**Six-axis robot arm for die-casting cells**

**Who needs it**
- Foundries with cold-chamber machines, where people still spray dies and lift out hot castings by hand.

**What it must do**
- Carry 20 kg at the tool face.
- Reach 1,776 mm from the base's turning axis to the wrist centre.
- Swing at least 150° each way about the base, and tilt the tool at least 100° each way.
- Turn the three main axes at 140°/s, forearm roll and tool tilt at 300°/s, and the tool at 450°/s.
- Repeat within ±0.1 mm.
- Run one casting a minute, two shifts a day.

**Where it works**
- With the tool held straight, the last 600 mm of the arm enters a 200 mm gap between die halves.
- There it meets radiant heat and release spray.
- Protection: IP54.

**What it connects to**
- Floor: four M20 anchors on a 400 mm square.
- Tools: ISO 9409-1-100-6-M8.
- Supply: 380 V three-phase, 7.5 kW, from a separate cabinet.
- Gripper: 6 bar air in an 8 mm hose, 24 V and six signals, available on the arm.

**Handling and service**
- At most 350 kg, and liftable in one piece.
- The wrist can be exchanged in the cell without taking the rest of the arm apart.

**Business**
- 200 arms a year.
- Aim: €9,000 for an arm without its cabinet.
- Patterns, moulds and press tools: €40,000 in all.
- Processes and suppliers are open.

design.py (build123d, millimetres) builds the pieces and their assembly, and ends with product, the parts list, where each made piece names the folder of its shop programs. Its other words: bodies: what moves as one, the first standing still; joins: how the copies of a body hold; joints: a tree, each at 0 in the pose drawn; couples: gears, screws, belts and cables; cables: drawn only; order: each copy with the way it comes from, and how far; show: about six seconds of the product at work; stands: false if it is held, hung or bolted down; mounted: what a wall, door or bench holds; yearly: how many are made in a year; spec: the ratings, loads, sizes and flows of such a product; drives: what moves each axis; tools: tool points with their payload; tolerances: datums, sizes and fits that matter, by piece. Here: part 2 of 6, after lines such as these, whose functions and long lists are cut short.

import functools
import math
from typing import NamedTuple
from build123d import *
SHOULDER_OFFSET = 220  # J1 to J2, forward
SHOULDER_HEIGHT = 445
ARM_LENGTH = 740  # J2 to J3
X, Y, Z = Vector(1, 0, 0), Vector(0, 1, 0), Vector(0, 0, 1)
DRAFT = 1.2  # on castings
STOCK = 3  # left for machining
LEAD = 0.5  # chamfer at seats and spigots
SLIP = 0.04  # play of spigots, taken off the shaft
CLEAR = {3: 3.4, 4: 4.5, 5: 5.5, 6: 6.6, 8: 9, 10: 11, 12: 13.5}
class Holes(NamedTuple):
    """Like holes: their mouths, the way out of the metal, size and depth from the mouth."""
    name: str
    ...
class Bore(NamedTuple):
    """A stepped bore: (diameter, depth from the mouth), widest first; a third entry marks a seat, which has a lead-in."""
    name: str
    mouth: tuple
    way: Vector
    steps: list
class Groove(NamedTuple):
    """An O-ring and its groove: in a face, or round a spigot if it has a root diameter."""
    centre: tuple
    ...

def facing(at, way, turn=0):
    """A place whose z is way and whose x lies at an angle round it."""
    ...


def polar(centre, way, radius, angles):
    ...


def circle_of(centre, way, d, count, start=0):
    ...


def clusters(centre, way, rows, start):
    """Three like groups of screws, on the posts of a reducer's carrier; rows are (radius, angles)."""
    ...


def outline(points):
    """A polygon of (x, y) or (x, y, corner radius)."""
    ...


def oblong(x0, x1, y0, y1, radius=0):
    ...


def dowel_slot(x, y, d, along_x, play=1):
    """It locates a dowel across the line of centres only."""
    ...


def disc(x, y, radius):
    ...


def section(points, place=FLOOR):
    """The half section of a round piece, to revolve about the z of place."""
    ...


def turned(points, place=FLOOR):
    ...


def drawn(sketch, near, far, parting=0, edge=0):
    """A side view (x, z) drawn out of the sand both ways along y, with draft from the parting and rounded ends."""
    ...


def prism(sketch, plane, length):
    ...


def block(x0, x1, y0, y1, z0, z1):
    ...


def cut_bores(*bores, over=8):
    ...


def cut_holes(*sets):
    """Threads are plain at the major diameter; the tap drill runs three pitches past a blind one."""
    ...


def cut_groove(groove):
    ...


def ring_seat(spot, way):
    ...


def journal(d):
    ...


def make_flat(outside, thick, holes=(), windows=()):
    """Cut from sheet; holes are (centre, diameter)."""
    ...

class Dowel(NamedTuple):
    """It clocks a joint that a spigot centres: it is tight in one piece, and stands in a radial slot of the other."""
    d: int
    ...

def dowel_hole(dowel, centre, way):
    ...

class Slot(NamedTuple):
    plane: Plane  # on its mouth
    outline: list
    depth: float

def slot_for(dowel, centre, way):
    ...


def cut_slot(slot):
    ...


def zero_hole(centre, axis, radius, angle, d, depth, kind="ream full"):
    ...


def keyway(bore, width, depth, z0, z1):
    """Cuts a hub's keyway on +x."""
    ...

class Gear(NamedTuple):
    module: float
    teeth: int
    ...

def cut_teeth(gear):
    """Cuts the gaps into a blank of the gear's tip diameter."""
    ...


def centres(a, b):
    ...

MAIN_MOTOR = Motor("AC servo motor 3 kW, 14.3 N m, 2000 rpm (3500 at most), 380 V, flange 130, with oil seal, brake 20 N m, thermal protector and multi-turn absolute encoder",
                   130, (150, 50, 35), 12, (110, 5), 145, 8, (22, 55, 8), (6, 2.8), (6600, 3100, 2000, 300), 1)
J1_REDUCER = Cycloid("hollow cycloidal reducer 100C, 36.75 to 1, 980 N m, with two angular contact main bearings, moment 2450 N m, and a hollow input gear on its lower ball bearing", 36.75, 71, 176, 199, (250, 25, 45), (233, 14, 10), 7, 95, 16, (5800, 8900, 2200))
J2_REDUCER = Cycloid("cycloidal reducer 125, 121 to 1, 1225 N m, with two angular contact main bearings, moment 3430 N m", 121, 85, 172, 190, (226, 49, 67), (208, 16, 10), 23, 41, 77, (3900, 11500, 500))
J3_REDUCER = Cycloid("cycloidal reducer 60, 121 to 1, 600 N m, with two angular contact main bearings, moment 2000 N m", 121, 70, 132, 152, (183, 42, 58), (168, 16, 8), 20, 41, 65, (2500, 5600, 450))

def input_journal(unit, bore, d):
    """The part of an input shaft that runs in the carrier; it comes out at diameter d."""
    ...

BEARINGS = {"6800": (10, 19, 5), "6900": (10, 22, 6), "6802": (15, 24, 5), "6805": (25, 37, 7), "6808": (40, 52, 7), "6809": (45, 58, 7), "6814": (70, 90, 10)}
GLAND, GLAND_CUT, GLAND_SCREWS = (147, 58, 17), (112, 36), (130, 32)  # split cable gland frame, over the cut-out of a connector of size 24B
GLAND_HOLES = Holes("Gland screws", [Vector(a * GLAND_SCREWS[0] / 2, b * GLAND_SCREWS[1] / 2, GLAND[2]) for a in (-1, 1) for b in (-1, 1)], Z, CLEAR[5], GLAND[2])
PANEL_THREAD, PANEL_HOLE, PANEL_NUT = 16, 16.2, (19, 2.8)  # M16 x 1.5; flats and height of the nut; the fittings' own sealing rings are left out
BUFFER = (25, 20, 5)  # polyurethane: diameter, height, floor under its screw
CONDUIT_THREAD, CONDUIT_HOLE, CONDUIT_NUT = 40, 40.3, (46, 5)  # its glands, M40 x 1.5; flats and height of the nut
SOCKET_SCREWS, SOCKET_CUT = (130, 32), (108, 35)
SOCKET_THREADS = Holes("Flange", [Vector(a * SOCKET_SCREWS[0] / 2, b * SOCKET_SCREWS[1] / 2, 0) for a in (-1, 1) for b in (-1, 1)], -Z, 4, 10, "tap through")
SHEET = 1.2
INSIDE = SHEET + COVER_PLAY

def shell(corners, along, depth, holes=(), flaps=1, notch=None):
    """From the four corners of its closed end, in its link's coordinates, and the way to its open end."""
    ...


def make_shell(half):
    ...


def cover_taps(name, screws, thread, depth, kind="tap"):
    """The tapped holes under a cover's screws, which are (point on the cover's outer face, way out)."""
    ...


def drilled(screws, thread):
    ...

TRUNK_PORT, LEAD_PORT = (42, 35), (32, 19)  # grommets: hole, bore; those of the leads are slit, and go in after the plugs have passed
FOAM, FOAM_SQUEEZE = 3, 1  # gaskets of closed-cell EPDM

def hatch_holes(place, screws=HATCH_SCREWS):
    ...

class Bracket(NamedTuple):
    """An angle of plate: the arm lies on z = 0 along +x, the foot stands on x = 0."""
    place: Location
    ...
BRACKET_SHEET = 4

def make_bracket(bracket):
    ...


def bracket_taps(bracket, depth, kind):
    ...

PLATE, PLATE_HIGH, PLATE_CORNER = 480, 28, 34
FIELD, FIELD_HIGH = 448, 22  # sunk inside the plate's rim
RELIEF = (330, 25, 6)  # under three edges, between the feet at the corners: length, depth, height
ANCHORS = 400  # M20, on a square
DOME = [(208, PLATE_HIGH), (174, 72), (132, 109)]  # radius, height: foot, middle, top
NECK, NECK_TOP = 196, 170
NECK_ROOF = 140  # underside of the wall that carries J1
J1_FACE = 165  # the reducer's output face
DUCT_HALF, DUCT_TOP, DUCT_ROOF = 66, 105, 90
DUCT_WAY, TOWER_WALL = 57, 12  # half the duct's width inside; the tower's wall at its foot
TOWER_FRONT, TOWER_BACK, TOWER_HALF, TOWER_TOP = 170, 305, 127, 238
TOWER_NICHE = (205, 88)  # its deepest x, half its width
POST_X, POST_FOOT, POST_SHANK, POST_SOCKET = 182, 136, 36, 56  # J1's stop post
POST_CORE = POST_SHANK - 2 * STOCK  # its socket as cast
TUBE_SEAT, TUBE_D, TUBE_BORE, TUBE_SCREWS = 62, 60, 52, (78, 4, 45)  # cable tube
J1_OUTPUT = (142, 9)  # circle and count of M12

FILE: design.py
J1_DOWEL = Dowel(10, 30, 12, J1_OUTPUT[0] / 2, 180)
NECK_PORTS_Z, J1_DRAIN_ANGLE, J1_ZERO_ANGLE = 152, 100, 67.5
FRAME_SCREWS = [(y, z) for y in (-108, 108) for z in (20, 120, 220)]

BASE_SEAT = Bore("Reducer seat", (0, 0, NECK_TOP), Z, [(J1_REDUCER.carrier, NECK_TOP - J1_FACE, "seat")])
BASE_ROOF = Bore("Screw seat", (0, 0, NECK_ROOF - STOCK), -Z, [(166, STOCK), (TUBE_SEAT, J1_FACE - NECK_ROOF + STOCK, "seat")])
BASE_OUTPUT_HOLES = Holes("J1 output screws", circle_of((0, 0, J1_FACE), Z, *J1_OUTPUT), Z, CLEAR[12], J1_FACE - NECK_ROOF)
BASE_ANCHORS = Holes("Anchors", circle_of((0, 0, FIELD_HIGH), Z, ANCHORS * math.sqrt(2), 4, 45), Z, 22, FIELD_HIGH, sink=(42, 2))
BASE_DOWELS = Holes("Floor dowels", [Vector(-ANCHORS / 2, y, FIELD_HIGH) for y in (-140, 140)], Z, 12, FIELD_HIGH, "ream through")
# Two fork pockets are screwed to these for the journey; eyebolts in them lift the base, and the base with its turret
BASE_LIFTING = Holes("Lifting threads", [Vector(a * 140, b * ANCHORS / 2, FIELD_HIGH) for a in (-1, 1) for b in (-1, 1)], Z, 12, FIELD_HIGH, "tap through", (32, 2))
BASE_POST = Holes("Stop post", [Vector(POST_X, 0, POST_FOOT + 2)], Z, POST_SHANK, POST_SOCKET + 2, sink=(42, 2))
POST_GRUB, POST_GRUB_WAY = (6, 12), X.rotate(Axis.Z, 115)  # the key passes the tower
BASE_POST_TAP = Holes("Stop post screw", [Vector(POST_X, 0, POST_FOOT - 20) + POST_GRUB_WAY * (POST_SHANK / 2 + POST_GRUB[1])], POST_GRUB_WAY, POST_GRUB[0], POST_GRUB[1] + 1, "tap through")
# Grease goes in above the J1 reducer, through it, and out here; the plug is reached through the drum's skirt with J1 at zero
J1_DRAIN_WAY = X.rotate(Axis.Z, J1_DRAIN_ANGLE)
BASE_DRAIN = Holes("Grease drain", [J1_DRAIN_WAY * NECK / 2 + Z * NECK_PORTS_Z], J1_DRAIN_WAY, 10, (NECK - J1_OUTPUT[0]) / 2 - 2, "port")
BASE_WELL = Holes("Grease way", [J1_DRAIN_WAY * J1_OUTPUT[0] / 2 + Z * J1_FACE], Z, 10, J1_FACE - NECK_PORTS_Z + 5)
BASE_RING_SEAT = ring_seat(BASE_WELL.spots[0], Z)
BASE_SLOT = slot_for(J1_DOWEL, (0, 0, J1_FACE), Z)
BASE_ZERO = zero_hole((0, 0, NECK_PORTS_Z), Z, NECK / 2, J1_ZERO_ANGLE, 8, 10)
BASE_TUBE_TAPS = Holes("Cable tube screws", circle_of((0, 0, NECK_ROOF), Z, *TUBE_SCREWS), -Z, 5, 12, "tap")
BASE_GROOVE = Groove((0, 0, J1_FACE), Z, 100, 2)
BASE_FRAME_TAPS = Holes("Connector frame", [Vector(TOWER_BACK, y, z) for y, z in FRAME_SCREWS], X, 6, 13, "tap")


def dome(arc, rest):
    with BuildPart() as body:
        with BuildSketch(Plane.XZ):
            with BuildLine():
                ThreePointArc(*arc)
                Polyline(arc[-1], *rest, arc[0])
            make_face()
        revolve(axis=Axis.Z)
    return body.part


def upright(sketch, top, edge):
    """A plan drawn out of the sand from the base's underside."""
    with BuildPart() as body:
        extrude(sketch.moved(Pos(0, 0, -STOCK)), top + STOCK, taper=DRAFT)
        fillet(body.faces().sort_by(Axis.Z)[-1].edges(), edge)
    return body.part


def tower_plan(inset, back):
    deepest, half = TOWER_NICHE
    front = TOWER_FRONT + inset
    return outline([(front, -TOWER_HALF + inset, 12), (back, -TOWER_HALF + inset, 10), (back, TOWER_HALF - inset, 10), (front, TOWER_HALF - inset, 12),
                    (front, half + inset / 2, 10), (deepest + inset, half / 2 + inset / 2, 60), (deepest + inset, -half / 2 - inset / 2, 60), (front, -half - inset / 2, 10)])


@functools.cache
def base_casting():
    top = NECK_TOP + STOCK
    with BuildPart() as base:
        add(upright(outline(oblong(*[-PLATE / 2, PLATE / 2] * 2, PLATE_CORNER)), PLATE_HIGH, 4))
        extrude(outline(oblong(*[-FIELD / 2, FIELD / 2] * 2, 20)).moved(Pos(0, 0, FIELD_HIGH)), PLATE_HIGH - FIELD_HIGH + 1, taper=-20, mode=Mode.SUBTRACT)
        add(dome(DOME, [(NECK / 2 + 6, 113), (NECK / 2 + 1, 119), (NECK / 2 - 0.5, top), (0, top), (0, 10), (DOME[0][0] + 10, 10), (DOME[0][0] + 6, FIELD_HIGH - 1)]))
        add(upright(outline(oblong(60, TOWER_NICHE[0] + 30, -DUCT_HALF - 2, DUCT_HALF + 2, 10)), DUCT_TOP, 5))
        add(upright(outline(oblong(POST_X - 31, POST_X + 45, -33, 33, 30)), POST_FOOT + 2, 2))
        add(upright(tower_plan(0, TOWER_BACK + 8), TOWER_TOP, 4))
        split(bisect_by=Plane.YZ.offset(TOWER_BACK + STOCK), keep=Keep.BOTTOM)
    return base.part


@functools.cache
def base_room():
    """Dome, duct and tower are hollow, and lead the harness from the connector box to J1. The stop post's socket is cored, so that its boss freezes with the duct's roof."""
    below = -STOCK - 30
    with BuildPart() as room:
        add(dome([(198, PLATE_HIGH), (167, 68), (128, 100)], [(96, 102), (86, 112), (86, NECK_ROOF - STOCK), (27, NECK_ROOF - STOCK), (27, NECK_TOP + 30), (0, NECK_TOP + 30), (0, below), (199, below)]))
        add(prism(outline(oblong(below, DUCT_ROOF, -DUCT_WAY, DUCT_WAY, 10)), Plane((240, 0, 0), Z, -X), 160))
        add(turned([(0, 0), (POST_SHANK + 20, 0, 2), (POST_SHANK + 24, 20), (0, 20)], Pos(POST_X, 0, POST_FOOT - POST_SOCKET)), mode=Mode.SUBTRACT)
        add(prism(disc(POST_X, 0, POST_CORE / 2), Plane.XY, NECK_TOP))
        add(prism(tower_plan(TOWER_WALL, TOWER_BACK - 18), Plane.XY.offset(10), TOWER_TOP - 18))
        add(prism(outline(oblong(32, 208, -96, 96, 20)), Plane((TOWER_BACK + 40, 0, 0), Z, -X), 70))
    return room.part


def make_base():
    with BuildPart() as base:
        add(base_casting())
        add(base_room(), mode=Mode.SUBTRACT)
        split(bisect_by=Plane.XY)
        split(bisect_by=Plane.YZ.offset(TOWER_BACK), keep=Keep.BOTTOM)
        add(block(-NECK / 2 - 5, NECK / 2 + 5, -NECK / 2 - 5, NECK / 2 + 5, NECK_TOP, NECK_TOP + 10), mode=Mode.SUBTRACT)
        with BuildSketch():
            with PolarLocations(PLATE / 2, 3, 90, 270):
                SlotOverall(RELIEF[0], 2 * RELIEF[1], rotation=90)
        extrude(amount=RELIEF[2], mode=Mode.SUBTRACT)
        cut_bores(BASE_SEAT, BASE_ROOF, BASE_RING_SEAT)
        cut_groove(BASE_GROOVE)
        cut_slot(BASE_SLOT)
        cut_holes(BASE_OUTPUT_HOLES, BASE_ANCHORS, BASE_DOWELS, BASE_LIFTING, BASE_POST, BASE_POST_TAP, BASE_TUBE_TAPS, BASE_FRAME_TAPS, BASE_WELL, BASE_DRAIN, BASE_ZERO)
    return base.part


POST_D, POST_NECK, POST_BUFFER = 30, 76, (19.6, 30, 26)  # the buffer is stretched over the neck: bore, diameter, length
STOP_POST = [(0, 2 - POST_SOCKET), (POST_SHANK - SLIP, 2 - POST_SOCKET, 1), (POST_SHANK - SLIP, 0), (40, 0), (40, 3), (POST_D, 10), (POST_D, POST_NECK, 1), (20, POST_NECK),
             (20, POST_NECK + POST_BUFFER[2], 1), (0, POST_NECK + POST_BUFFER[2])]


def make_stop_post():
    with BuildPart() as post:
        revolve(section(STOP_POST), Axis.Z)
    return post.part


TUBE_LENGTH, TUBE_COLLAR, TUBE_PLAY = 168, 6, 0.2
CABLE_TUBE = [(TUBE_BORE, 0, 2), (93, 0, LEAD), (93, TUBE_COLLAR), (TUBE_SEAT - TUBE_PLAY, TUBE_COLLAR), (TUBE_SEAT - TUBE_PLAY, 29), (TUBE_D, 32),
              (TUBE_D, TUBE_LENGTH - 4), (TUBE_D - 2.5, TUBE_LENGTH), (TUBE_BORE, TUBE_LENGTH, 1.5)]
TUBE_HOLES = Holes("Collar screws", circle_of((0, 0, 0), Z, *TUBE_SCREWS), -Z, CLEAR[5], TUBE_COLLAR)
TUBE_GROOVE = Groove((0, 0, 18), Z, 59, 2, 59)


def make_cable_tube():
    with BuildPart() as tube:
        revolve(section(CABLE_TUBE), Axis.Z)
        cut_groove(TUBE_GROOVE)
        cut_holes(TUBE_HOLES)
    return tube.part


# The harness slides on a plastic liner, which hangs in the tube by its collar
LINER_BORE = 46
TUBE_LINER = [(LINER_BORE, -2, 1.5), (TUBE_BORE - 0.5, -2, LEAD), (TUBE_BORE - 0.5, TUBE_LENGTH), (58, TUBE_LENGTH), (58, TUBE_LENGTH + 5, LEAD), (LINER_BORE, TUBE_LENGTH + 5, 2)]


def make_tube_liner():
    return turned(TUBE_LINER)


# ---------------------------------------------------------------- connector box
FRAME_THICK, FRAME_RIM = 20, 6
BOX_BACK, BOX_HALF, BOX_FOOT, BOX_TOP = 548, 121, 4, 234
BOX_MIDDLE = (BOX_FOOT + BOX_TOP) / 2
BOX_SCREW_X, BOX_SCREW_Z, SOCKET_Y = TOWER_BACK + 14.5, 75, 50  # from the middle
FRAME_OUTLINE = oblong(-BOX_HALF - 3, BOX_HALF + 3, BOX_FOOT - 3, BOX_TOP + 3, 4)  # y, z
FRAME_SPIGOT = oblong(-BOX_HALF + INSIDE, BOX_HALF - INSIDE, BOX_FOOT + INSIDE, BOX_TOP - INSIDE, 8)
GLAND_Z = 66  # the plugs and the sockets' inserts pass the window under the gland
FRAME_WINDOW = oblong(-GLAND_CUT[0] / 2, GLAND_CUT[0] / 2, GLAND_Z - GLAND_CUT[1] / 2, GLAND_Z + GLAND_CUT[1] / 2, 4)
BOARD, BOARD_HOLES, BOARD_Z, BOARD_THICK = (130, 76), (120, 66), 172, 1.6
BOARD_SPOTS = [(a * BOARD_HOLES[0] / 2, b * BOARD_HOLES[1] / 2) for a in (-1, 1) for b in (-1, 1)]
BOARD_PLUG = (0, -27)  # middle of its connector
CELL_ROWS, CELL_PEGS = (22, 2), (23.24, 6, 2.64)  # two AA holders: y; their peg holes: x, y, diameter
BOARD_POST = (3, 15, 6, 5.5)  # standoffs: thread, length, stud, flats
FRAME_PLACE = Location(Plane((TOWER_BACK, 0, 0), Y, X))
FRAME_HOLES = Holes("Frame screws", [Vector(y, z, FRAME_THICK) for y, z in FRAME_SCREWS], Z, CLEAR[6], FRAME_THICK, sink=(11, 10))
FRAME_BOARD_TAPS = Holes("Board standoffs", [Vector(x, BOARD_Z + y, FRAME_THICK) for x, y in BOARD_SPOTS], Z, 3, 8, "tap")
HARNESS = {  # diameter; its place in the gland; its x and y in the cable tube
    "power trunk": (13, (-42, 10), (11, 3)), "J2 power": (10, (-21, -10), (-10, -1)), "signal trunk": (10, (21, -10), (7, -8)), "J2 signal": (6, (42, -10), (-8, 9)),
    "air": (8, (-42, -10), (-3, -8)), "J1 power": (10, (-21, 10), (-1, 4)), "J1 signal": (6, (21, 10), (2, 12)), "earth": (4, (42, 10), (8, 11)),
}
FRAME_GLAND_TAPS = Holes("Gland screws", [Vector(p.X, GLAND_Z + p.Y, FRAME_THICK) for p in GLAND_HOLES.spots], Z, 5, 11, "tap")
FRAME_EARTH_TAPS = Holes("Earth screws", [Vector(y, z, FRAME_THICK) for y, z in ((-88, 165), (88, 165), (-88, 90), (88, 90))], Z, 6, 12, "tap")
BOX_VENT = (BOX_BACK, -96, 98)  # the other half has the air inlet there
BOX_SCREWS = [((BOX_SCREW_X, side * BOX_HALF, BOX_MIDDLE + high * BOX_SCREW_Z), Y * side) for side in (-1, 1) for high in (1, -1)]
FRAME_BOX_TAPS = [Holes("Box screws", [Vector(y - way.Y * INSIDE, z, x - TOWER_BACK)], X * way.Y, 5, 11, "tap") for (x, y, z), way in BOX_SCREWS]
SOCKET_PLACES = [facing((BOX_BACK, side * SOCKET_Y, BOX_MIDDLE), X) for side in (-1, 1)]  # power, signals
BOX_HATCH = facing((425, -BOX_HALF, BOX_MIDDLE), -Y)  # its half is turned over to the far side


def box_shell(*more):
    return shell([(BOX_BACK, 0, BOX_FOOT), (BOX_BACK, -BOX_HALF, BOX_FOOT), (BOX_BACK, -BOX_HALF, BOX_TOP), (BOX_BACK, 0, BOX_TOP)], -X, BOX_BACK - TOWER_BACK - FRAME_RIM - FOAM + FOAM_SQUEEZE,
                 [*drilled(BOX_SCREWS[:2], 5), (BOX_VENT, PANEL_HOLE), (SOCKET_PLACES[0].position, SOCKET_CUT), *[((SOCKET_PLACES[0] * Pos(p)).position, CLEAR[4]) for p in SOCKET_THREADS.spots], *more])


BOX_SHELL, BOX_HATCH_SHELL = box_shell(), box_shell(*hatch_holes(BOX_HATCH))


def make_connector_frame():
    with BuildPart() as frame:
        extrude(outline(FRAME_OUTLINE), FRAME_RIM, dir=Z)
        extrude(outline(FRAME_SPIGOT), FRAME_THICK, dir=Z)
        chamfer(frame.edges().group_by(Axis.Z)[-1], LEAD)
        extrude(outline(FRAME_WINDOW), FRAME_THICK, dir=Z, mode=Mode.SUBTRACT)
        cut_holes(FRAME_HOLES, FRAME_BOARD_TAPS, FRAME_EARTH_TAPS, FRAME_GLAND_TAPS, *FRAME_BOX_TAPS)
    return frame.part


BOX_GASKET = (FRAME_OUTLINE, FOAM, [], [FRAME_SPIGOT])


def make_box_gasket():
    return make_flat(*BOX_GASKET)


def make_connector_box_half():
    return make_shell(BOX_SHELL)


def make_connector_box_hatch_half():
    return make_shell(BOX_HATCH_SHELL)


def make_battery_board():
    with BuildPart() as board:
        with BuildSketch():
            Rectangle(*BOARD)
            with Locations(*BOARD_SPOTS):
                Circle(1.6, mode=Mode.SUBTRACT)
            with Locations(*[(side * CELL_PEGS[0], y - side * CELL_PEGS[1]) for y in CELL_ROWS for side in (-1, 1)]):
                Circle(CELL_PEGS[2] / 2, mode=Mode.SUBTRACT)
        extrude(amount=BOARD_THICK)
    return board.part


# ---------------------------------------------------------------- J1: drum, centre gear
DRUM_FOOT, DRUM_TOP = 134, 247
DRUM_D, DRUM_SPIGOT = 300, 294
DRUM_BAND = (296, 35)  # milled round its top: diameter, height
DRUM_BOLTS = (276, 8)
DRUM_SEAT_Z = J1_FACE + J1_REDUCER.flange[1]
DRUM_LEDGE = 18
DRUM_BORE = Bore("Reducer seat", (0, 0, DRUM_TOP), Z, [(J1_REDUCER.flange[0] + 1, DRUM_TOP - DRUM_SEAT_Z), (J1_REDUCER.body, DRUM_TOP - DRUM_SEAT_Z + DRUM_LEDGE, "seat")])
DRUM_HOLES = Holes("Drum bolts", circle_of((0, 0, DRUM_TOP), Z, *DRUM_BOLTS), Z, 13, DRUM_TOP - DRUM_FOOT)
DRUM_TAPS = Holes("J1 case screws", circle_of((0, 0, DRUM_SEAT_Z), Z, *J1_REDUCER.bolts[:2]), Z, 10, 17, "tap")
DRUM_GROOVE = Groove((0, 0, DRUM_TOP), Z, 254, 2)
DRUM_DRAIN_WAY = X.rotate(Axis.Z, 112.5)
DRUM_DRAIN = Holes("Drain of the gear chamber", [DRUM_DRAIN_WAY * DRUM_BAND[0] / 2 + Z * 219], DRUM_DRAIN_WAY, 10, 24, "port")
DRUM_SKIRT = (148.5, 23)  # beside the base's ports: radius, wall
DRUM_ACCESS = Holes("Way to the base's drain", [J1_DRAIN_WAY * DRUM_SKIRT[0] + Z * NECK_PORTS_Z], J1_DRAIN_WAY, 16, DRUM_SKIRT[1])
DRUM_ZERO = zero_hole((0, 0, NECK_PORTS_Z), Z, DRUM_SKIRT[0], J1_ZERO_ANGLE, BASE_ZERO.d, DRUM_SKIRT[1], "ream through")
DRUM_DOWEL = Dowel(8, 20, 8, DRUM_BOLTS[0] / 2, 202.5)
DRUM_PIN = dowel_hole(DRUM_DOWEL, (0, 0, DRUM_TOP), Z)
DRUM_STEP = 5  # height of the spigot that centres the turret


def drum_casting():
    low, high = DRUM_FOOT - STOCK, DRUM_TOP + STOCK
    return turned([(0, low), (DRUM_D - 2 * (high - low) * math.tan(math.radians(DRAFT)) + 1, low), (DRUM_D + 1, high), (0, high)])


def drum_room():
    ledge, body = DRUM_SEAT_Z + STOCK, J1_REDUCER.body - 2 * STOCK
    return turned([(0, DRUM_FOOT - 30), (254, DRUM_FOOT - 30), (253, DRUM_SEAT_Z - 27, 2), (214, DRUM_SEAT_Z - 27), (208, DRUM_SEAT_Z - DRUM_LEDGE), (body, DRUM_SEAT_Z - DRUM_LEDGE), (body, ledge), (246, ledge, 2), (246, DRUM_TOP + 30), (0, DRUM_TOP + 30)])


def make_drum():
    band, high = DRUM_BAND
    with BuildPart() as drum:
        add(drum_casting())
        add(drum_room(), mode=Mode.SUBTRACT)
        add(turned([(0, DRUM_FOOT), (320, DRUM_FOOT), (320, DRUM_TOP - high), (band, DRUM_TOP - high), (band, DRUM_TOP - DRUM_STEP),
                    (DRUM_SPIGOT - SLIP, DRUM_TOP - DRUM_STEP), (DRUM_SPIGOT - SLIP, DRUM_TOP, LEAD), (0, DRUM_TOP)]), mode=Mode.INTERSECT)
        cut_bores(DRUM_BORE)
        cut_groove(DRUM_GROOVE)
        cut_holes(DRUM_HOLES, DRUM_TAPS, DRUM_DRAIN, DRUM_ACCESS, DRUM_ZERO, DRUM_PIN)
    return drum.part


J1_INPUT_TOP, J1_INPUT_D, J1_INPUT_BORE, J1_INPUT_SCREWS = 250, 94, 66, (84, 6)
J1_INPUT_THREADS = Holes("Centre gear", circle_of((0, 0, J1_FACE - J1_INPUT_TOP), Z, *J1_INPUT_SCREWS), -Z, 5, 13, "tap")
J1_OUTPUT_THREADS = Holes("Output", circle_of((0, 0, 0), Z, *J1_OUTPUT), Z, 12, 24, "tap")
J1_OUTPUT_HOLES = [J1_OUTPUT_THREADS, dowel_hole(J1_DOWEL, (0, 0, 0), Z), Holes("Grease", polar((0, 0, 0), Z, J1_OUTPUT[0] / 2, [-J1_DRAIN_ANGLE]), Z, 8, J1_REDUCER.length)]
CENTRE_GEAR, CENTRE_BORE = Gear(2, 80, 4, 21.5), 64
CENTRE_SHOULDER, (CENTRE_HUB, CENTRE_SEAT, CENTRE_HUB_LENGTH) = 23, BEARINGS["6814"]  # its hub runs in a bearing in the turret
CENTRE_BLANK = [(CENTRE_BORE, 0, LEAD), (J1_INPUT_D, 0), (J1_INPUT_D, -4, LEAD), (108, -4, LEAD), (108, CENTRE_GEAR.z0), (CENTRE_GEAR.tip, CENTRE_GEAR.z0, LEAD), (CENTRE_GEAR.tip, CENTRE_GEAR.z1, LEAD),
                (73, CENTRE_GEAR.z1), (73, CENTRE_SHOULDER), (journal(CENTRE_HUB), CENTRE_SHOULDER), (journal(CENTRE_HUB), CENTRE_SHOULDER + CENTRE_HUB_LENGTH, LEAD), (CENTRE_BORE, CENTRE_SHOULDER + CENTRE_HUB_LENGTH, LEAD)]
CENTRE_HOLES = Holes("Input screws", circle_of((0, 0, CENTRE_GEAR.z1), Z, *J1_INPUT_SCREWS), Z, CLEAR[5], CENTRE_GEAR.z1, sink=(10, 7))
J1_PINION = Gear(2, 24, 29, 50.5)  # pinions count from the motor shaft's shoulder
J1_MOTOR_Z, J1_MOTOR_ANGLE = 309, 67.5
J1_MOTOR_AT = polar((0, 0, J1_MOTOR_Z), Z, centres(CENTRE_GEAR, J1_PINION), [J1_MOTOR_ANGLE])[0]


def make_j1_reducer_input():
    top = J1_FACE - J1_INPUT_TOP
    with BuildPart() as shaft:
        revolve(section([*input_journal(J1_REDUCER, J1_INPUT_BORE, J1_INPUT_D - SLIP), (J1_INPUT_D - SLIP, top, LEAD), (J1_INPUT_BORE, top)]), Axis.Z)
        cut_holes(J1_INPUT_THREADS)
    return shaft.part


def make_centre_gear():
    with BuildPart() as gear:
        revolve(section(CENTRE_BLANK), Axis.Z)
        cut_teeth(CENTRE_GEAR)
        cut_holes(CENTRE_HOLES)
    return gear.part


def pinion_blank(gear, motor, sunk=0):
    """sunk: the depth of a recess for the washer at its end."""
    bore, hub, recess = (motor.shaft[0] + more for more in (0, 13, 7))
    end = [(recess, gear.z1, LEAD), (recess, gear.z1 - sunk)] if sunk else []
    return [(bore, 0, LEAD), (hub, 0, LEAD), (hub, gear.z0), (gear.tip, gear.z0, 0.3), (gear.tip, gear.z1, 0.3), *end, (bore, gear.z1 - sunk, LEAD)]


def make_pinion(gear, motor, sunk=0):
    with BuildPart() as pinion:
        revolve(section(pinion_blank(gear, motor, sunk)), Axis.Z)
        cut_teeth(gear)
        keyway(motor.shaft[0], *motor.key, 0, gear.z1)
    return pinion.part


def make_j1_pinion():
    return make_pinion(J1_PINION, MAIN_MOTOR)


# ---------------------------------------------------------------- turret
TURRET_FOOT, TURRET_FLOOR, TURRET_D = 244, 267, 316
TAIL_X, TAIL_HALF = 205, 124
TUB_FRONT, TUB_BACK, TUB_NEAR, TUB_FAR, DECK = -80, 168, -45, 187, 389
RING_D, RING_FACE, RING_BACK = 286, -45, 88
J2_AT = (-SHOULDER_OFFSET, SHOULDER_HEIGHT)  # x, z
J2_FACE, J2_MOTOR_Y = -85, 26  # output face, motor flange
GEAR_ROOF = J1_INPUT_TOP + CENTRE_SHOULDER
TUBE_SEAL_Z, TUBE_BOSS_TOP = GEAR_ROOF + 19, 299
PINION_FLOOR = DRUM_TOP + 4.5  # a floor under the pinion covers the drum's O-ring; only the washer passes it
J1_COVER = (-46, 133, -10, 182, 393, 648)  # x, y and z, from and to
J1_SPIGOT_TOP = 412
J1_HATCH = oblong(-31, 119, 4, 168, 12)
J2_COVER_HALF, J2_COVER_RIM, J2_COVER_END = 115, 71, 278
PAD_TOP, CLAMP_Y = 278, -90
J2_STOP = (160, 42)  # the arm's lug: radius, half its length
J2_BUFFER_Y, J2_FORWARD = -31, 151
NOSE_RADIUS, NOSE_HALF = 168, 16  # the lug's nose carries the forward buffer clear under the turret's gusset
NOSE_Y = -33.5  # that buffer lies flush with the lug's face, and passes the turret's horn by 3
FRONT_STOP = (-218, 254, 15)  # the turret's lug, which the arm's buffer meets: x of its face, z of its underside, y of its far side

J2_SEAT_Y = J2_FACE + J2_REDUCER.flange[2]

TURRET_J1_BORE = Bore("Gear chamber", (0, 0, TURRET_FOOT), -Z, [(DRUM_SPIGOT, DRUM_TOP - TURRET_FOOT, "seat"), (172, GEAR_ROOF - TURRET_FOOT),
                                                                (CENTRE_SEAT, GEAR_ROOF + CENTRE_HUB_LENGTH + 0.5 - TURRET_FOOT, "seat"), (80, TUBE_SEAL_Z - TURRET_FOOT, "seat"), (TUBE_D + 4, J1_MOTOR_Z + 4 - TURRET_FOOT)])
TURRET_MOTOR_BORE = Bore("J1 motor", tuple(J1_MOTOR_AT), Z, [(MAIN_MOTOR.pilot[0], 6, "seat"), (58, J1_MOTOR_Z - PINION_FLOOR), (38, J1_MOTOR_Z - DRUM_TOP)])
TURRET_J2_BORE = Bore("J2 reducer", (J2_AT[0], RING_FACE, J2_AT[1]), -Y, [(230, J2_SEAT_Y - RING_FACE), (J2_REDUCER.body, 4 - RING_FACE, "seat"), (62, 11 - RING_FACE, "seat"), (46, J2_MOTOR_Y - RING_FACE)])
TURRET_J2_PILOT = Bore("J2 motor", (J2_AT[0], J2_MOTOR_Y + STOCK, J2_AT[1]), Y, [(180, STOCK), (MAIN_MOTOR.pilot[0], STOCK + 6, "seat")])
TURRET_DRUM_TAPS = Holes("Drum bolts", DRUM_HOLES.spots[:-1], -Z, 12, 24, "tap")
TURRET_BLIND_TAP = Holes("Blind drum bolt", DRUM_HOLES.spots[-1:], -Z, 12, 22, "tap")  # it leaves the pad of the clamp plate closed
# The stop block stands deep in a close socket, whose walls take the blow; its screw only keeps it in. The 47 kN that bend the post
# put 250 MPa on the iron, which yields at 320, and 280 on the block, which yields at 750
STOP_X, STOP_SIDE, STOP_CORNER, STOP_PLAY = -171, 32, 6, 0.2
STOP_PROUD, STOP_SUNK, STOP_WALL = 26, 50, 6
STOP_FRONT = STOP_X - STOP_SIDE / 2 - STOP_WALL  # of the boss round the socket
STOP_PLACE = facing((STOP_X, 0, TURRET_FOOT + STOP_SUNK), -Z)
TURRET_SOCKET = Slot(Plane(STOP_PLACE).offset(STOP_SUNK), oblong(*[-STOP_SIDE / 2, STOP_SIDE / 2] * 2, STOP_CORNER), STOP_SUNK)
TURRET_STOP_TAP = Holes("Stop block", [STOP_PLACE.position], -Z, 10, 17, "tap")
GUIDE_PAD, GUIDE_Y = (44, 106, 5, 30), 18  # beside the J1 motor: x and y, from and to
GUIDE_ANGLE, GUIDE_SCREWS = 13, (55, 75)
TURRET_GUIDE_TAPS = Holes("Cable guide", [polar((0, 0, J1_MOTOR_Z), Z, radius, [GUIDE_ANGLE])[0] for radius in GUIDE_SCREWS], Z, 6, 13, "tap")
RIM_EARTH = Vector(125, 86, J1_SPIGOT_TOP - 2)  # on the rear rim of the cover's spigot, which is milled flat
TURRET_EARTH_TAPS = Holes("Earth screws", [Vector(96, GUIDE_Y, J1_MOTOR_Z), RIM_EARTH], Z, 6, 12, "tap")
TURRET_MOTOR_TAPS = Holes("J1 motor screws", circle_of(J1_MOTOR_AT, Z, MAIN_MOTOR.circle, 4, 45), Z, 8, 16, "tap")
TURRET_CASE_TAPS = Holes("J2 case screws", circle_of((J2_AT[0], J2_SEAT_Y, J2_AT[1]), Y, *J2_REDUCER.bolts[:2]), -Y, 10, 20, "tap")
TURRET_J2_TAPS = Holes("J2 motor screws", circle_of((J2_AT[0], J2_MOTOR_Y, J2_AT[1]), Y, MAIN_MOTOR.circle, 4, 45), Y, 8, 15, "tap")
TURRET_PAD_TAPS = Holes("Clamp plate", [Vector(x, CLAMP_Y, PAD_TOP) for x in (108, 124)], Z, 6, 14, "tap")
TURRET_PLUG = Holes("Grease port", [Vector(0, -70, 283)], Z, 10, 11, "port", (14, 2))
J1_COVER_SCREWS = [((x, y, 402), way) for x, y, way in ((5, J1_COVER[2], -Y), (J1_COVER[1], 40, X), (J1_COVER[1], 132, X), (40, J1_COVER[3], Y))]
J2_COVER_SCREWS = [((J2_AT[0] + side * J2_COVER_HALF, 80, J2_AT[1] + high * 30), X * side) for side in (-1, 1) for high in (1, -1)]
TURRET_COVER_TAPS = cover_taps("J1 cover", J1_COVER_SCREWS, 5, 13, "tap through") + cover_taps("J2 cover", J2_COVER_SCREWS, 5, 14, "tap through")
TURRET_BUFFER_TAP = Holes("Rear buffer", [Vector(J2_AT[0] + J2_STOP[0] + 3, J2_BUFFER_Y, DECK - 0.5)], Z, 6, 13, "tap through")
TURRET_LUG_TAP = Holes("Block that shortens J2's travel", [Vector(FRONT_STOP[0], (TUB_NEAR + FRONT_STOP[2]) / 2, 280)], -X, 12, 20, "tap")
TURRET_SLOT = slot_for(DRUM_DOWEL, (0, 0, DRUM_TOP), -Z)
HORN, HORN_TOP = (-18, 40), 660  # y; z of its top, which is milled flat
# An eyebolt DIN 580 M16 (700 kg) in the horn lifts the whole robot. With J2 leaning 12 degrees forward and J3 at its lower end,
# it hangs within 5 degrees of level, and the sling is 110 clear of the arm
TURRET_LIFTING = Holes("Lifting thread", [Vector(-182, sum(HORN) / 2, HORN_TOP)], Z, 16, 30, "tap")
TURRET_ZERO = Holes("Zero hole", [Vector(J2_AT[0], HORN[1], J2_AT[1] + J2_STOP[0])], Y, 10, HORN[1] - HORN[0], "ream through")
# Spray that gets under the motors' covers runs out at the lowest places of the tub, the cable way and the J2 ring
TURRET_DRAINS = [Holes("Water drain", [Vector(at)], way, 8, depth) for at, way, depth in (((140, 150, TURRET_FOOT), -Z, 26), ((-125, 68, 277), Y, 12), ((J2_AT[0], RING_BACK, 319), Y, 34))]
REAR_TILT = 32  # the bracket leans with the conduit's sweep, and its foot lies on the near side of the tub's back
REAR_BRACKET = Bracket(Pos(TUB_BACK, 0, 0) * Rot(0, 0, -DRAFT) * Location(Plane((0, -37, 390), X, Y.rotate(Axis.X, -REAR_TILT))), (96, 0, 60), (78, 0, 60), (61, 42), [(50, 46), (50, 66)])
TURRET_BRACKET_TAPS = bracket_taps(REAR_BRACKET, 13, "tap through")
J1_SPIGOT = oblong(J1_COVER[0] - 2, J1_COVER[1] - INSIDE, J1_COVER[2] + INSIDE, J1_COVER[3] - INSIDE, 6)
J2_SPIGOT = oblong(*[c + s * (J2_COVER_HALF - INSIDE) for c in J2_AT for s in (-1, 1)])


def turret_plan():
    with BuildSketch() as plan:
        Circle(TURRET_D / 2)
        add(outline([(20, -TAIL_HALF - 25), (TAIL_X - 3, -TAIL_HALF, 36), (TAIL_X, 0), (TAIL_X - 3, TAIL_HALF, 36), (20, TAIL_HALF + 25)]))
    return plan.sketch


def under_draft(top, near, far):
    """All below a face that falls away from the turret's parting."""
    return drawn(outline(oblong(-400, 400, TURRET_FOOT - 6, top)), near, far)


@functools.cache
def turret_casting():
    foot, (face, under, far) = TURRET_FOOT - 6, FRONT_STOP
    with BuildPart() as turret:
        extrude(turret_plan().moved(Pos(0, 0, foot)), 40, dir=Z)
        add(under_draft(TURRET_FLOOR, -170, 170), mode=Mode.INTERSECT)
        with BuildPart():  # the dome over the centre gear
            add(turned([(0, 255), (196, 255), (192, 290), (0, 290)]))
            add(under_draft(284, -110, 110), mode=Mode.INTERSECT)
        with BuildPart():  # the boss round its bearing
            add(turned([(0, 255), (118, 255), (114, 305), (0, 305)]))
            add(under_draft(TUBE_BOSS_TOP, -110, 110), mode=Mode.INTERSECT)
        add(drawn(disc(*J2_AT, RING_D / 2), RING_FACE - STOCK, RING_BACK, edge=2))
        add(drawn(outline([(TUB_FRONT, foot), (TUB_BACK, foot), (TUB_BACK, 338, 20), (140, DECK, 10), (TUB_FRONT, DECK, 10)]), TUB_NEAR, TUB_FAR))
        add(drawn(outline([(-250, 320), (-190, 264, 20), (-184, foot), (TUB_FRONT + 10, foot), (TUB_FRONT + 10, DECK - 3), (-120, DECK)]), TUB_NEAR + 3, 68))
        add(drawn(outline([(face, 320), (face, under, 4), (-150, under), (-150, 320)]), TUB_NEAR, far))  # forward stop
        add(drawn(outline(oblong(STOP_FRONT, -150, foot, 280)), TUB_NEAR, STOP_SIDE / 2 + 2 * STOP_WALL))
        add(drawn(outline([(-274, 570), (-212, HORN_TOP + STOCK, 10), (-150, HORN_TOP + STOCK, 10), (-135, 545)]), *HORN, edge=4))  # horn
        add(drawn(outline(oblong(J1_COVER[0] + 4, J1_COVER[1] + 5, DECK - 12, J1_SPIGOT_TOP + 2, 6)), J1_COVER[2] - 2, J1_COVER[3] + 2))
        add(drawn(outline(oblong(78, 132, 255, PAD_TOP + 5, 4)), CLAMP_Y - 18, 0))
    return turret.part


@functools.cache
def turret_room():
    """The tub round the J1 motor, the gear chamber, both sides of the J2 wall, and the cable way between them."""
    wall, pad, (x, z) = 8, MAIN_MOTOR.size / 2 + 4, J2_AT
    with BuildPart() as room:
        add(prism(outline([(TUB_FRONT + 12, TURRET_FLOOR, 8), (TUB_BACK - 12, TURRET_FLOOR, 8), (TUB_BACK - 12, 335, 12), (132, DECK - 13, 8), (TUB_FRONT + 12, DECK - 13, 8)]),
                  Plane.XZ.offset(-TUB_FAR + wall), TUB_FAR - TUB_NEAR - 2 * wall))
        add(prism(outline([(-150, 272, 8), (-55, 272), (-55, DECK - 14), (-86, DECK - 14, 5), (-150, 308, 8)]), Plane.XZ.offset(-59), 92))
        add(turned([(0, 255), (192, 255), (192, 284, 4), (116, 284), (112, TUBE_BOSS_TOP, 2), (0, TUBE_BOSS_TOP)]), mode=Mode.SUBTRACT)
        add(prism(outline(oblong(J1_MOTOR_AT.X - pad, J1_MOTOR_AT.X + pad, J1_MOTOR_AT.Y - pad, J1_MOTOR_AT.Y + pad, 12)), Plane.XY.offset(255), J1_MOTOR_Z + STOCK - 255), mode=Mode.SUBTRACT)
        add(block(*GUIDE_PAD, 255, J1_MOTOR_Z + STOCK), mode=Mode.SUBTRACT)
        add(prism(outline(J1_HATCH), Plane.XY.offset(DECK - 20), 70))
        add(turned([(0, 215), (166, 215), (166, GEAR_ROOF - STOCK), (58, GEAR_ROOF - STOCK), (58, 318), (0, 318)]))
        add(turned([(0, RING_FACE - 30), (224, RING_FACE - 30), (224, J2_SEAT_Y - STOCK), (184, J2_SEAT_Y - STOCK), (184, 4 - STOCK), (40, 4 - STOCK), (40, J2_MOTOR_Y + STOCK),
                    (186, J2_MOTOR_Y + STOCK), (198, 13), (228, 13), (240, -6), (262, -6, 3), (264, 60, 4), (0, 60)], facing((x, 0, z), Y)))
        add(prism(outline(oblong(x - 101, x + 101, z - 101, z + 101, 44)), Plane.XZ.offset(-RING_BACK - 30), RING_BACK - 28))
        add(prism(outline([(-140, 372), (-112, 400), (-80, 366), (-108, 338)]), Plane.XZ.offset(-57), 30))
    return room.part


def make_turret():
    x0, x1, y0, y1, rim, _ = J1_COVER
    pad = MAIN_MOTOR.size / 2 + 5
    with BuildPart() as turret:
        add(turret_casting())
        add(turret_room(), mode=Mode.SUBTRACT)
        split(bisect_by=Plane.XY.offset(TURRET_FOOT))
        split(bisect_by=Plane.XY.offset(HORN_TOP), keep=Keep.BOTTOM)
        add(prism(disc(*J2_AT, RING_D / 2 + 1), Plane.XZ.offset(-RING_FACE), 10), mode=Mode.SUBTRACT)
        with BuildPart(mode=Mode.SUBTRACT):  # the spigot of the J1 cover
            add(block(x0, x1 + 12, y0 - 10, y1 + 10, rim - 1, J1_SPIGOT_TOP + 10))
            add(prism(outline(J1_SPIGOT), Plane.XY.offset(rim - 1), 40), mode=Mode.SUBTRACT)
        with BuildPart(mode=Mode.SUBTRACT):  # four flats for the J2 cover
            add(prism(disc(*J2_AT, RING_D / 2 + 1), Plane.XZ.offset(-RING_BACK - 1), RING_BACK - J2_COVER_RIM + 2))
            add(prism(outline(J2_SPIGOT), Plane.XZ.offset(-RING_BACK - 1), 30), mode=Mode.SUBTRACT)
        add(prism(outline(oblong(J1_MOTOR_AT.X - pad, J1_MOTOR_AT.X + pad, J1_MOTOR_AT.Y - pad, J1_MOTOR_AT.Y + pad, 10)), Plane.XY.offset(J1_MOTOR_Z), 6), mode=Mode.SUBTRACT)
        add(block(*GUIDE_PAD, J1_MOTOR_Z, J1_MOTOR_Z + 6), mode=Mode.SUBTRACT)
        add(block(RIM_EARTH.X - 10, RIM_EARTH.X + 10, y0 - 10, y1 + 10, RIM_EARTH.Z, J1_SPIGOT_TOP + 10), mode=Mode.SUBTRACT)
        add(block(70, 140, CLAMP_Y - 25, CLAMP_Y + 20, PAD_TOP, PAD_TOP + 4.9), mode=Mode.SUBTRACT)
        cut_bores(TURRET_J1_BORE, TURRET_MOTOR_BORE, TURRET_J2_BORE, TURRET_J2_PILOT, over=2)
        cut_slot(TURRET_SLOT)
        cut_slot(TURRET_SOCKET)
        cut_holes(TURRET_DRUM_TAPS, TURRET_BLIND_TAP, TURRET_STOP_TAP, TURRET_MOTOR_TAPS, TURRET_CASE_TAPS, TURRET_J2_TAPS, TURRET_PAD_TAPS, TURRET_PLUG,
                  TURRET_GUIDE_TAPS, TURRET_EARTH_TAPS, TURRET_BRACKET_TAPS, *TURRET_COVER_TAPS, TURRET_BUFFER_TAP, TURRET_LUG_TAP, TURRET_LIFTING, TURRET_ZERO, *TURRET_DRAINS)
    return turret.part


STOP_OUTLINE, STOP_LENGTH = oblong(*[(STOP_PLAY - STOP_SIDE) / 2, (STOP_SIDE - STOP_PLAY) / 2] * 2, STOP_CORNER), STOP_SUNK + STOP_PROUD
STOP_HOLES = Holes("Screw", [Vector(0, 0, STOP_LENGTH)], Z, CLEAR[10], STOP_LENGTH, sink=(18, 11))


def make_stop_block():
    with BuildPart() as stop:
        extrude(outline(STOP_OUTLINE), STOP_LENGTH, dir=Z)
        chamfer(stop.edges().group_by(Axis.Z)[0], LEAD)
        cut_holes(STOP_HOLES)
    return stop.part


CLAMP_CLIP = (100, -85)  # the plate holds it out from the turret, which gives the conduit's sweep its width
CLAMP_PLATE = (oblong(78, 150, -120, 20, 5), BRACKET_SHEET, [(spot, CLEAR[6]) for spot in (*[(p.X, 0) for p in TURRET_PAD_TAPS.spots], CLAMP_CLIP)])


def make_clamp_plate():
    return make_flat(*CLAMP_PLATE)


# Two like hooks, one turned over, close round the finished harness, which is tied to them. It is free from there to the gland in the base:
# J1's 170 degrees spread over 0.52 m of torsion cable, which is rated for 360 degrees a metre
GUIDE_THICK, GUIDE_EYE, GUIDE_RIM, GUIDE_TAIL = 5, 18, 27, (84, 9)  # radii; the tail's end, half its width
GUIDE_BUSH = (8.5, 13, 1)  # takes the screw's force off the plastic: diameter, collar, its thickness
CABLE_GUIDE = ([(-GUIDE_RIM, -GUIDE_RIM, GUIDE_RIM - 1), (18, -GUIDE_RIM, 20), (36, -GUIDE_TAIL[1], 10), (GUIDE_TAIL[0], -GUIDE_TAIL[1], 5), (*GUIDE_TAIL, 5), (GUIDE_EYE, GUIDE_TAIL[1], 4),
                (GUIDE_EYE, -GUIDE_EYE, GUIDE_EYE - 1), (-GUIDE_EYE, -GUIDE_EYE, GUIDE_EYE - 1), (-GUIDE_EYE, GUIDE_TAIL[1], 4), (-GUIDE_RIM, GUIDE_TAIL[1], 4)], GUIDE_THICK,
               [((radius, 0), GUIDE_BUSH[0] + 0.4) for radius in GUIDE_SCREWS])


def make_cable_guide():
    return make_flat(*CABLE_GUIDE)


def make_guide_bush():
    (d, collar, thick), length = GUIDE_BUSH, 2 * GUIDE_THICK
    return turned([(CLEAR[6], 0), (d, 0, 0.3), (d, length), (collar, length), (collar, length + thick), (CLEAR[6], length + thick)])


def make_rear_bracket():
    return make_bracket(REAR_BRACKET)


JUNCTION = (48, 124, 396, 523)  # x and z, from and to
JUNCTION_POST = (4, 60, 0, 7)
JUNCTION_FACE = J1_COVER[2] - JUNCTION_POST[1] - SHEET
JUNCTION_RIM = J1_COVER[2] - FOAM + FOAM_SQUEEZE
JUNCTION_GASKET = (oblong(*[side + 3 * out for side, out in zip(JUNCTION, (-1, 1, -1, 1))], 3), FOAM, [], [oblong(*[side - 6 * out for side, out in zip(JUNCTION, (-1, 1, -1, 1))], 2)])
JUNCTION_SPOTS = [(60, 422), (108, 511)]  # x, z
JUNCTION_INLET = (80, J1_COVER[2], 480)  # it leaves the trunks three diameters of radius to turn into the outlet
JUNCTION_OUTLET = (JUNCTION[1], -41, 488)


def j1_cover_shell(y, holes):
    x0, x1, y0, y1, rim, top = J1_COVER
    return shell([(x0, (y0 + y1) / 2, top), (x0, y, top), (x1, y, top), (x1, (y0 + y1) / 2, top)], -Z, top - rim, holes)


J1_NEAR_SHELL = j1_cover_shell(J1_COVER[2], [*drilled(J1_COVER_SCREWS[:2], 5), (JUNCTION_INLET, TRUNK_PORT[0]), *[((x, J1_COVER[2], z), CLEAR[4]) for x, z in JUNCTION_SPOTS]])
J1_FAR_SHELL = j1_cover_shell(J1_COVER[3], drilled(J1_COVER_SCREWS[2:], 5))
J2_SHELL = shell([(J2_AT[0] + x * J2_COVER_HALF, J2_COVER_END, J2_AT[1] + z * J2_COVER_HALF) for x, z in ((0, -1), (-1, -1), (-1, 1), (0, 1))], -Y, J2_COVER_END - J2_COVER_RIM, drilled(J2_COVER_SCREWS[:2], 5))
JUNCTION_SHELL = shell([(x, y, JUNCTION[3]) for x, y in ((JUNCTION[0], JUNCTION_RIM), (JUNCTION[0], JUNCTION_FACE), (JUNCTION[1], JUNCTION_FACE), (JUNCTION[1], JUNCTION_RIM))], -Z, JUNCTION[3] - JUNCTION[2],
                       [(JUNCTION_OUTLET, CONDUIT_HOLE), *[((x, JUNCTION_FACE, z), CLEAR[4]) for x, z in JUNCTION_SPOTS]], flaps=2)


def make_j1_cover_near():
    return make_shell(J1_NEAR_SHELL)


def make_j1_cover_far():
    return make_shell(J1_FAR_SHELL)


def make_j2_cover_half():
    return make_shell(J2_SHELL)


def make_junction_box():
    return make_shell(JUNCTION_SHELL)


def make_junction_gasket():
    return make_flat(*JUNCTION_GASKET)


# ---------------------------------------------------------------- upper arm
HUB_RADII = (139, 106)  # at J2 and J3
WAIST = (66, 92)  # front and rear edge, from the line of the axes
ARM_WALL, ARM_PARTING = 5.5, -135
ARM_OUTER = [(-148, -145), (-228, 245), (-228, 560), (-185, 852)]  # y, z
ARM_INNER = [(-50, -145), (-50, 176), (-112, 360), (-112, 852)]
HUB_WALLS = (131, 100)  # where the hollow of the arm begins
STOP_RIBS = ((-84, 635), (97, 642))  # x, z; they back the arm's edges from inside, where the elbow's lug strikes
STOP_RIB = (50, 60, 6, 2)  # legs along the inner face and along the edge, thickness, fillet
RECESSES = ((246, -107), (176, -157))  # diameter, floor
J3_FACE = -141
PAD_SIZE, PAD_X, PADS, PAD_SCREWS = (112, 32), 8, ((192, -226), (538, -236)), 30  # pads: z, face
J2_CLUSTERS, J2_CLUSTER_AT = [(76, (-15, 0, 15)), (57, (-10, 10))], 90
J3_CLUSTERS, J3_CLUSTER_AT = [(55, (-27, -9, 9, 27))], 105
J2_DOWEL, J2_PORTS, J3_DRAIN = (74, [270]), (76, [15, 138]), (55, [165])  # radius, angles
J2_PIN, J2_PIN_SUNK = (10, 30), 13  # the dowel, and how far it stands in the carrier
ARM_CLIPS = ((33, 97, 30), (33, ARM_LENGTH - 24, 15))  # x, z, height of the standoff
J3_DOWEL = Dowel(8, 20, 8, J3_CLUSTERS[0][0], 45)
ARM_BUFFER = Rot(0, J2_FORWARD, 0) * Pos(FRONT_STOP[0] - J2_AT[0] - BUFFER[1], NOSE_Y, -NOSE_RADIUS)  # its foot; square to the turret's lug at the forward stop

ARM_J2_SEAT = Bore("J2 carrier", (0, J2_FACE + 7, 0), Y, [(J2_REDUCER.carrier, 7, "seat")])
ARM_J3_SEAT = Bore("J3 carrier", (0, J3_FACE + 7, ARM_LENGTH), Y, [(J3_REDUCER.carrier, 7, "seat")])
ARM_J2_FLOOR = Bore("J2 screw seat", (0, RECESSES[0][1] - STOCK, 0), -Y, [(178, STOCK)])
ARM_J3_FLOOR = Bore("J3 screw seat", (0, RECESSES[1][1] - STOCK, ARM_LENGTH), -Y, [(130, STOCK)])
ARM_J2_HOLES = Holes("J2 output screws", clusters((0, RECESSES[0][1], 0), Y, J2_CLUSTERS, J2_CLUSTER_AT), -Y, CLEAR[10], J2_FACE - RECESSES[0][1])
ARM_J3_HOLES = Holes("J3 output screws", clusters((0, RECESSES[1][1], ARM_LENGTH), Y, J3_CLUSTERS, J3_CLUSTER_AT), -Y, CLEAR[8], J3_FACE - RECESSES[1][1])
ARM_SLOT, ARM_SLOT_DEPTH = dowel_slot(0, -J2_DOWEL[0], J2_PIN[0], False), 18
ARM_SIGHT_HOLE = Holes("Sight hole over the dowel", polar((0, RECESSES[0][1], 0), Y, *J2_DOWEL), -Y, 6, 6)
ARM_SPARE_TAP = Holes("Spare thread for a clip", polar((0, RECESSES[0][1], 0), Y, 80, [247]), -Y, 6, 10, "tap")
ARM_PORTS = [Holes("J2 grease ports", polar((0, RECESSES[0][1], 0), Y, *J2_PORTS), -Y, 10, J2_FACE - RECESSES[0][1], "port"),
             *[Holes("J3 grease port", polar((0, RECESSES[1][1], ARM_LENGTH), Y, *at), -Y, 10, J3_FACE - RECESSES[1][1], "port") for at in ((0, [0]), J3_DRAIN)]]
ARM_RING_SEATS = [ring_seat(spot + Y * ports.depth, Y) for ports in ARM_PORTS for spot in ports.spots]
ARM_CLIP_TAPS = [Holes("J2 clip", [Vector(side * ARM_CLIPS[0][0], RECESSES[0][1] - STOCK, ARM_CLIPS[0][1]) for side in (-1, 1)], -Y, 6, 21, "tap through", (14, STOCK)),
                 Holes("J3 clip", [Vector(ARM_CLIPS[1][0], RECESSES[1][1], ARM_CLIPS[1][1])], -Y, 6, 16, "tap through")]
ARM_PAD_TAPS = [Holes("Pad", [Vector(PAD_X + side * PAD_SCREWS / 2, face, z) for side in (-1, 1)], -Y, 8, 18, "tap through") for z, face in PADS]
ARM_BUFFER_TAP = Holes("Forward buffer", [ARM_BUFFER.position], Plane(ARM_BUFFER).x_dir, 6, 13, "tap")
ARM_J3_SLOT = slot_for(J3_DOWEL, (0, J3_FACE, ARM_LENGTH), Y)
ARM_ZEROS = [Holes("Zero hole", [Vector(0, J2_BUFFER_Y + 10, J2_STOP[0])], Y, TURRET_ZERO.d, 12, "ream full"), zero_hole((0, J3_FACE - 8, ARM_LENGTH), Y, HUB_RADII[1], 0, 6, 8)]


def waist_arc(waist):
    """Radius and height of the centre of the hollow edge that touches both hubs."""
    reach = lambda r, hub: math.sqrt((r + hub) ** 2 - (r + waist) ** 2)
    low, high = 100, 20000
    for _ in range(50):
        r = (low + high) / 2
        low, high = (r, high) if reach(r, HUB_RADII[0]) + reach(r, HUB_RADII[1]) < ARM_LENGTH else (low, r)
    return r, reach(r, HUB_RADII[0])


def arm_outline(inset=0):
    hubs, ends = (Vector(0, 0), Vector(0, ARM_LENGTH)), []
    with BuildSketch() as sketch:
        with BuildLine():
            for side, waist in zip((-1, 1), WAIST):
                r, z = waist_arc(waist)
                centre = Vector(side * (r + waist), z)
                ends.append([hub + (centre - hub).normalized() * (radius - inset) for hub, radius in zip(hubs, HUB_RADII)])
                ThreePointArc(ends[-1][0], (side * (waist - inset), z), ends[-1][1])
            ThreePointArc(ends[0][0], (0, inset - HUB_RADII[0]), ends[1][0])
            ThreePointArc(ends[0][1], (0, ARM_LENGTH + HUB_RADII[1] - inset), ends[1][1])
        make_face()
    return sketch.sketch


def arm_shape(inset):
    faces = [(y + inset, z, 150) for y, z in ARM_OUTER] + [(y - inset, z, 150) for y, z in ARM_INNER[::-1]]
    faces = [p[:2] if k in (0, 3, 4, 7) else p for k, p in enumerate(faces)]
    with BuildPart() as arm:
        add(drawn(arm_outline(inset), -240, -40, ARM_PARTING))
        add(prism(outline(faces), Plane.YZ.offset(-200), 400), mode=Mode.INTERSECT)
        ends = [f for f in arm.faces() if abs(f.normal_at().Y) > 0.8]
        rims = [e for f in ends for e in f.edges() if sum(any(e.is_same(o) for o in g.edges()) for g in ends) == 1]
        fillet(rims, 5)
    return arm.part


@functools.cache
def arm_casting():
    radius, half = J2_STOP
    nose = [(p.X, p.Z, 4) for p in ((ARM_BUFFER * Pos(0.5, 0, side * NOSE_HALF)).position for side in (-1, 1))]
    lug = [(-25, radius - 13), (half + 1, radius - 13, 5), (half + 1, radius + 14, 5), (-half, radius + 14, 10), *nose]
    with BuildPart() as arm:
        add(arm_shape(0))
        add(turned([(0, -40), (254, -40), (251, -89, 5), (196, -89), (194, J2_FACE + 7), (180, J2_FACE + 7), (164, J2_FACE + 7), (163, J2_FACE + STOCK), (0, J2_FACE + STOCK)], facing((0, 0, 0), Y)), mode=Mode.SUBTRACT)
        add(turned([(0, -100), (190, -100), (188, J3_FACE + 7, 4), (125, J3_FACE + 7), (124, J3_FACE + STOCK), (0, J3_FACE + STOCK)], facing((0, 0, ARM_LENGTH), Y)), mode=Mode.SUBTRACT)
        add(drawn(outline(lug), -58, J2_BUFFER_Y + 10, -58, 3))
        for z, face in PADS:
            with BuildSketch() as pad:
                with Locations((PAD_X, z)):
                    SlotOverall(*PAD_SIZE)
            add(drawn(pad.sketch, face - 2, -205, -205), mode=Mode.ADD)
    return arm.part


@functools.cache
def arm_room():
    """Both recesses and the cable way through the arm between them."""
    inner, (wide, high, thick, blend) = ARM_INNER[-1][0], STOP_RIB
    with BuildPart() as room:
        add(arm_shape(ARM_WALL))
        add(block(-200, 200, -250, 0, 96, 676), mode=Mode.INTERSECT)
        for z, radius in zip((0, ARM_LENGTH), HUB_WALLS):
            add(prism(disc(0, z, radius), Plane.XZ, 250), mode=Mode.SUBTRACT)
        for x, z in STOP_RIBS:
            with BuildPart(mode=Mode.SUBTRACT) as rib:
                add(prism(outline([(x, inner), (x - math.copysign(wide, x), inner), (x, inner - high)]), Plane.XY.offset(z - thick / 2), thick))
                fillet(rib.edges().group_by(SortBy.LENGTH)[-1], blend)
            fillet(room.edges(Select.NEW), blend)
        add(prism(outline(oblong(-52, 52, -186, -114, 16)), Plane.XY.offset(80), 70))
        add(prism(outline(oblong(-40, 44, -205, -161, 14)), Plane.XY.offset(ARM_LENGTH - 120), 70))
        for z, (d, floor) in zip((0, ARM_LENGTH), RECESSES):
            add(turned([(0, floor - STOCK), (d - 3, floor - STOCK, 4), (d + 3, -255), (0, -255)], facing((0, 0, z), Y)))
    return room.part
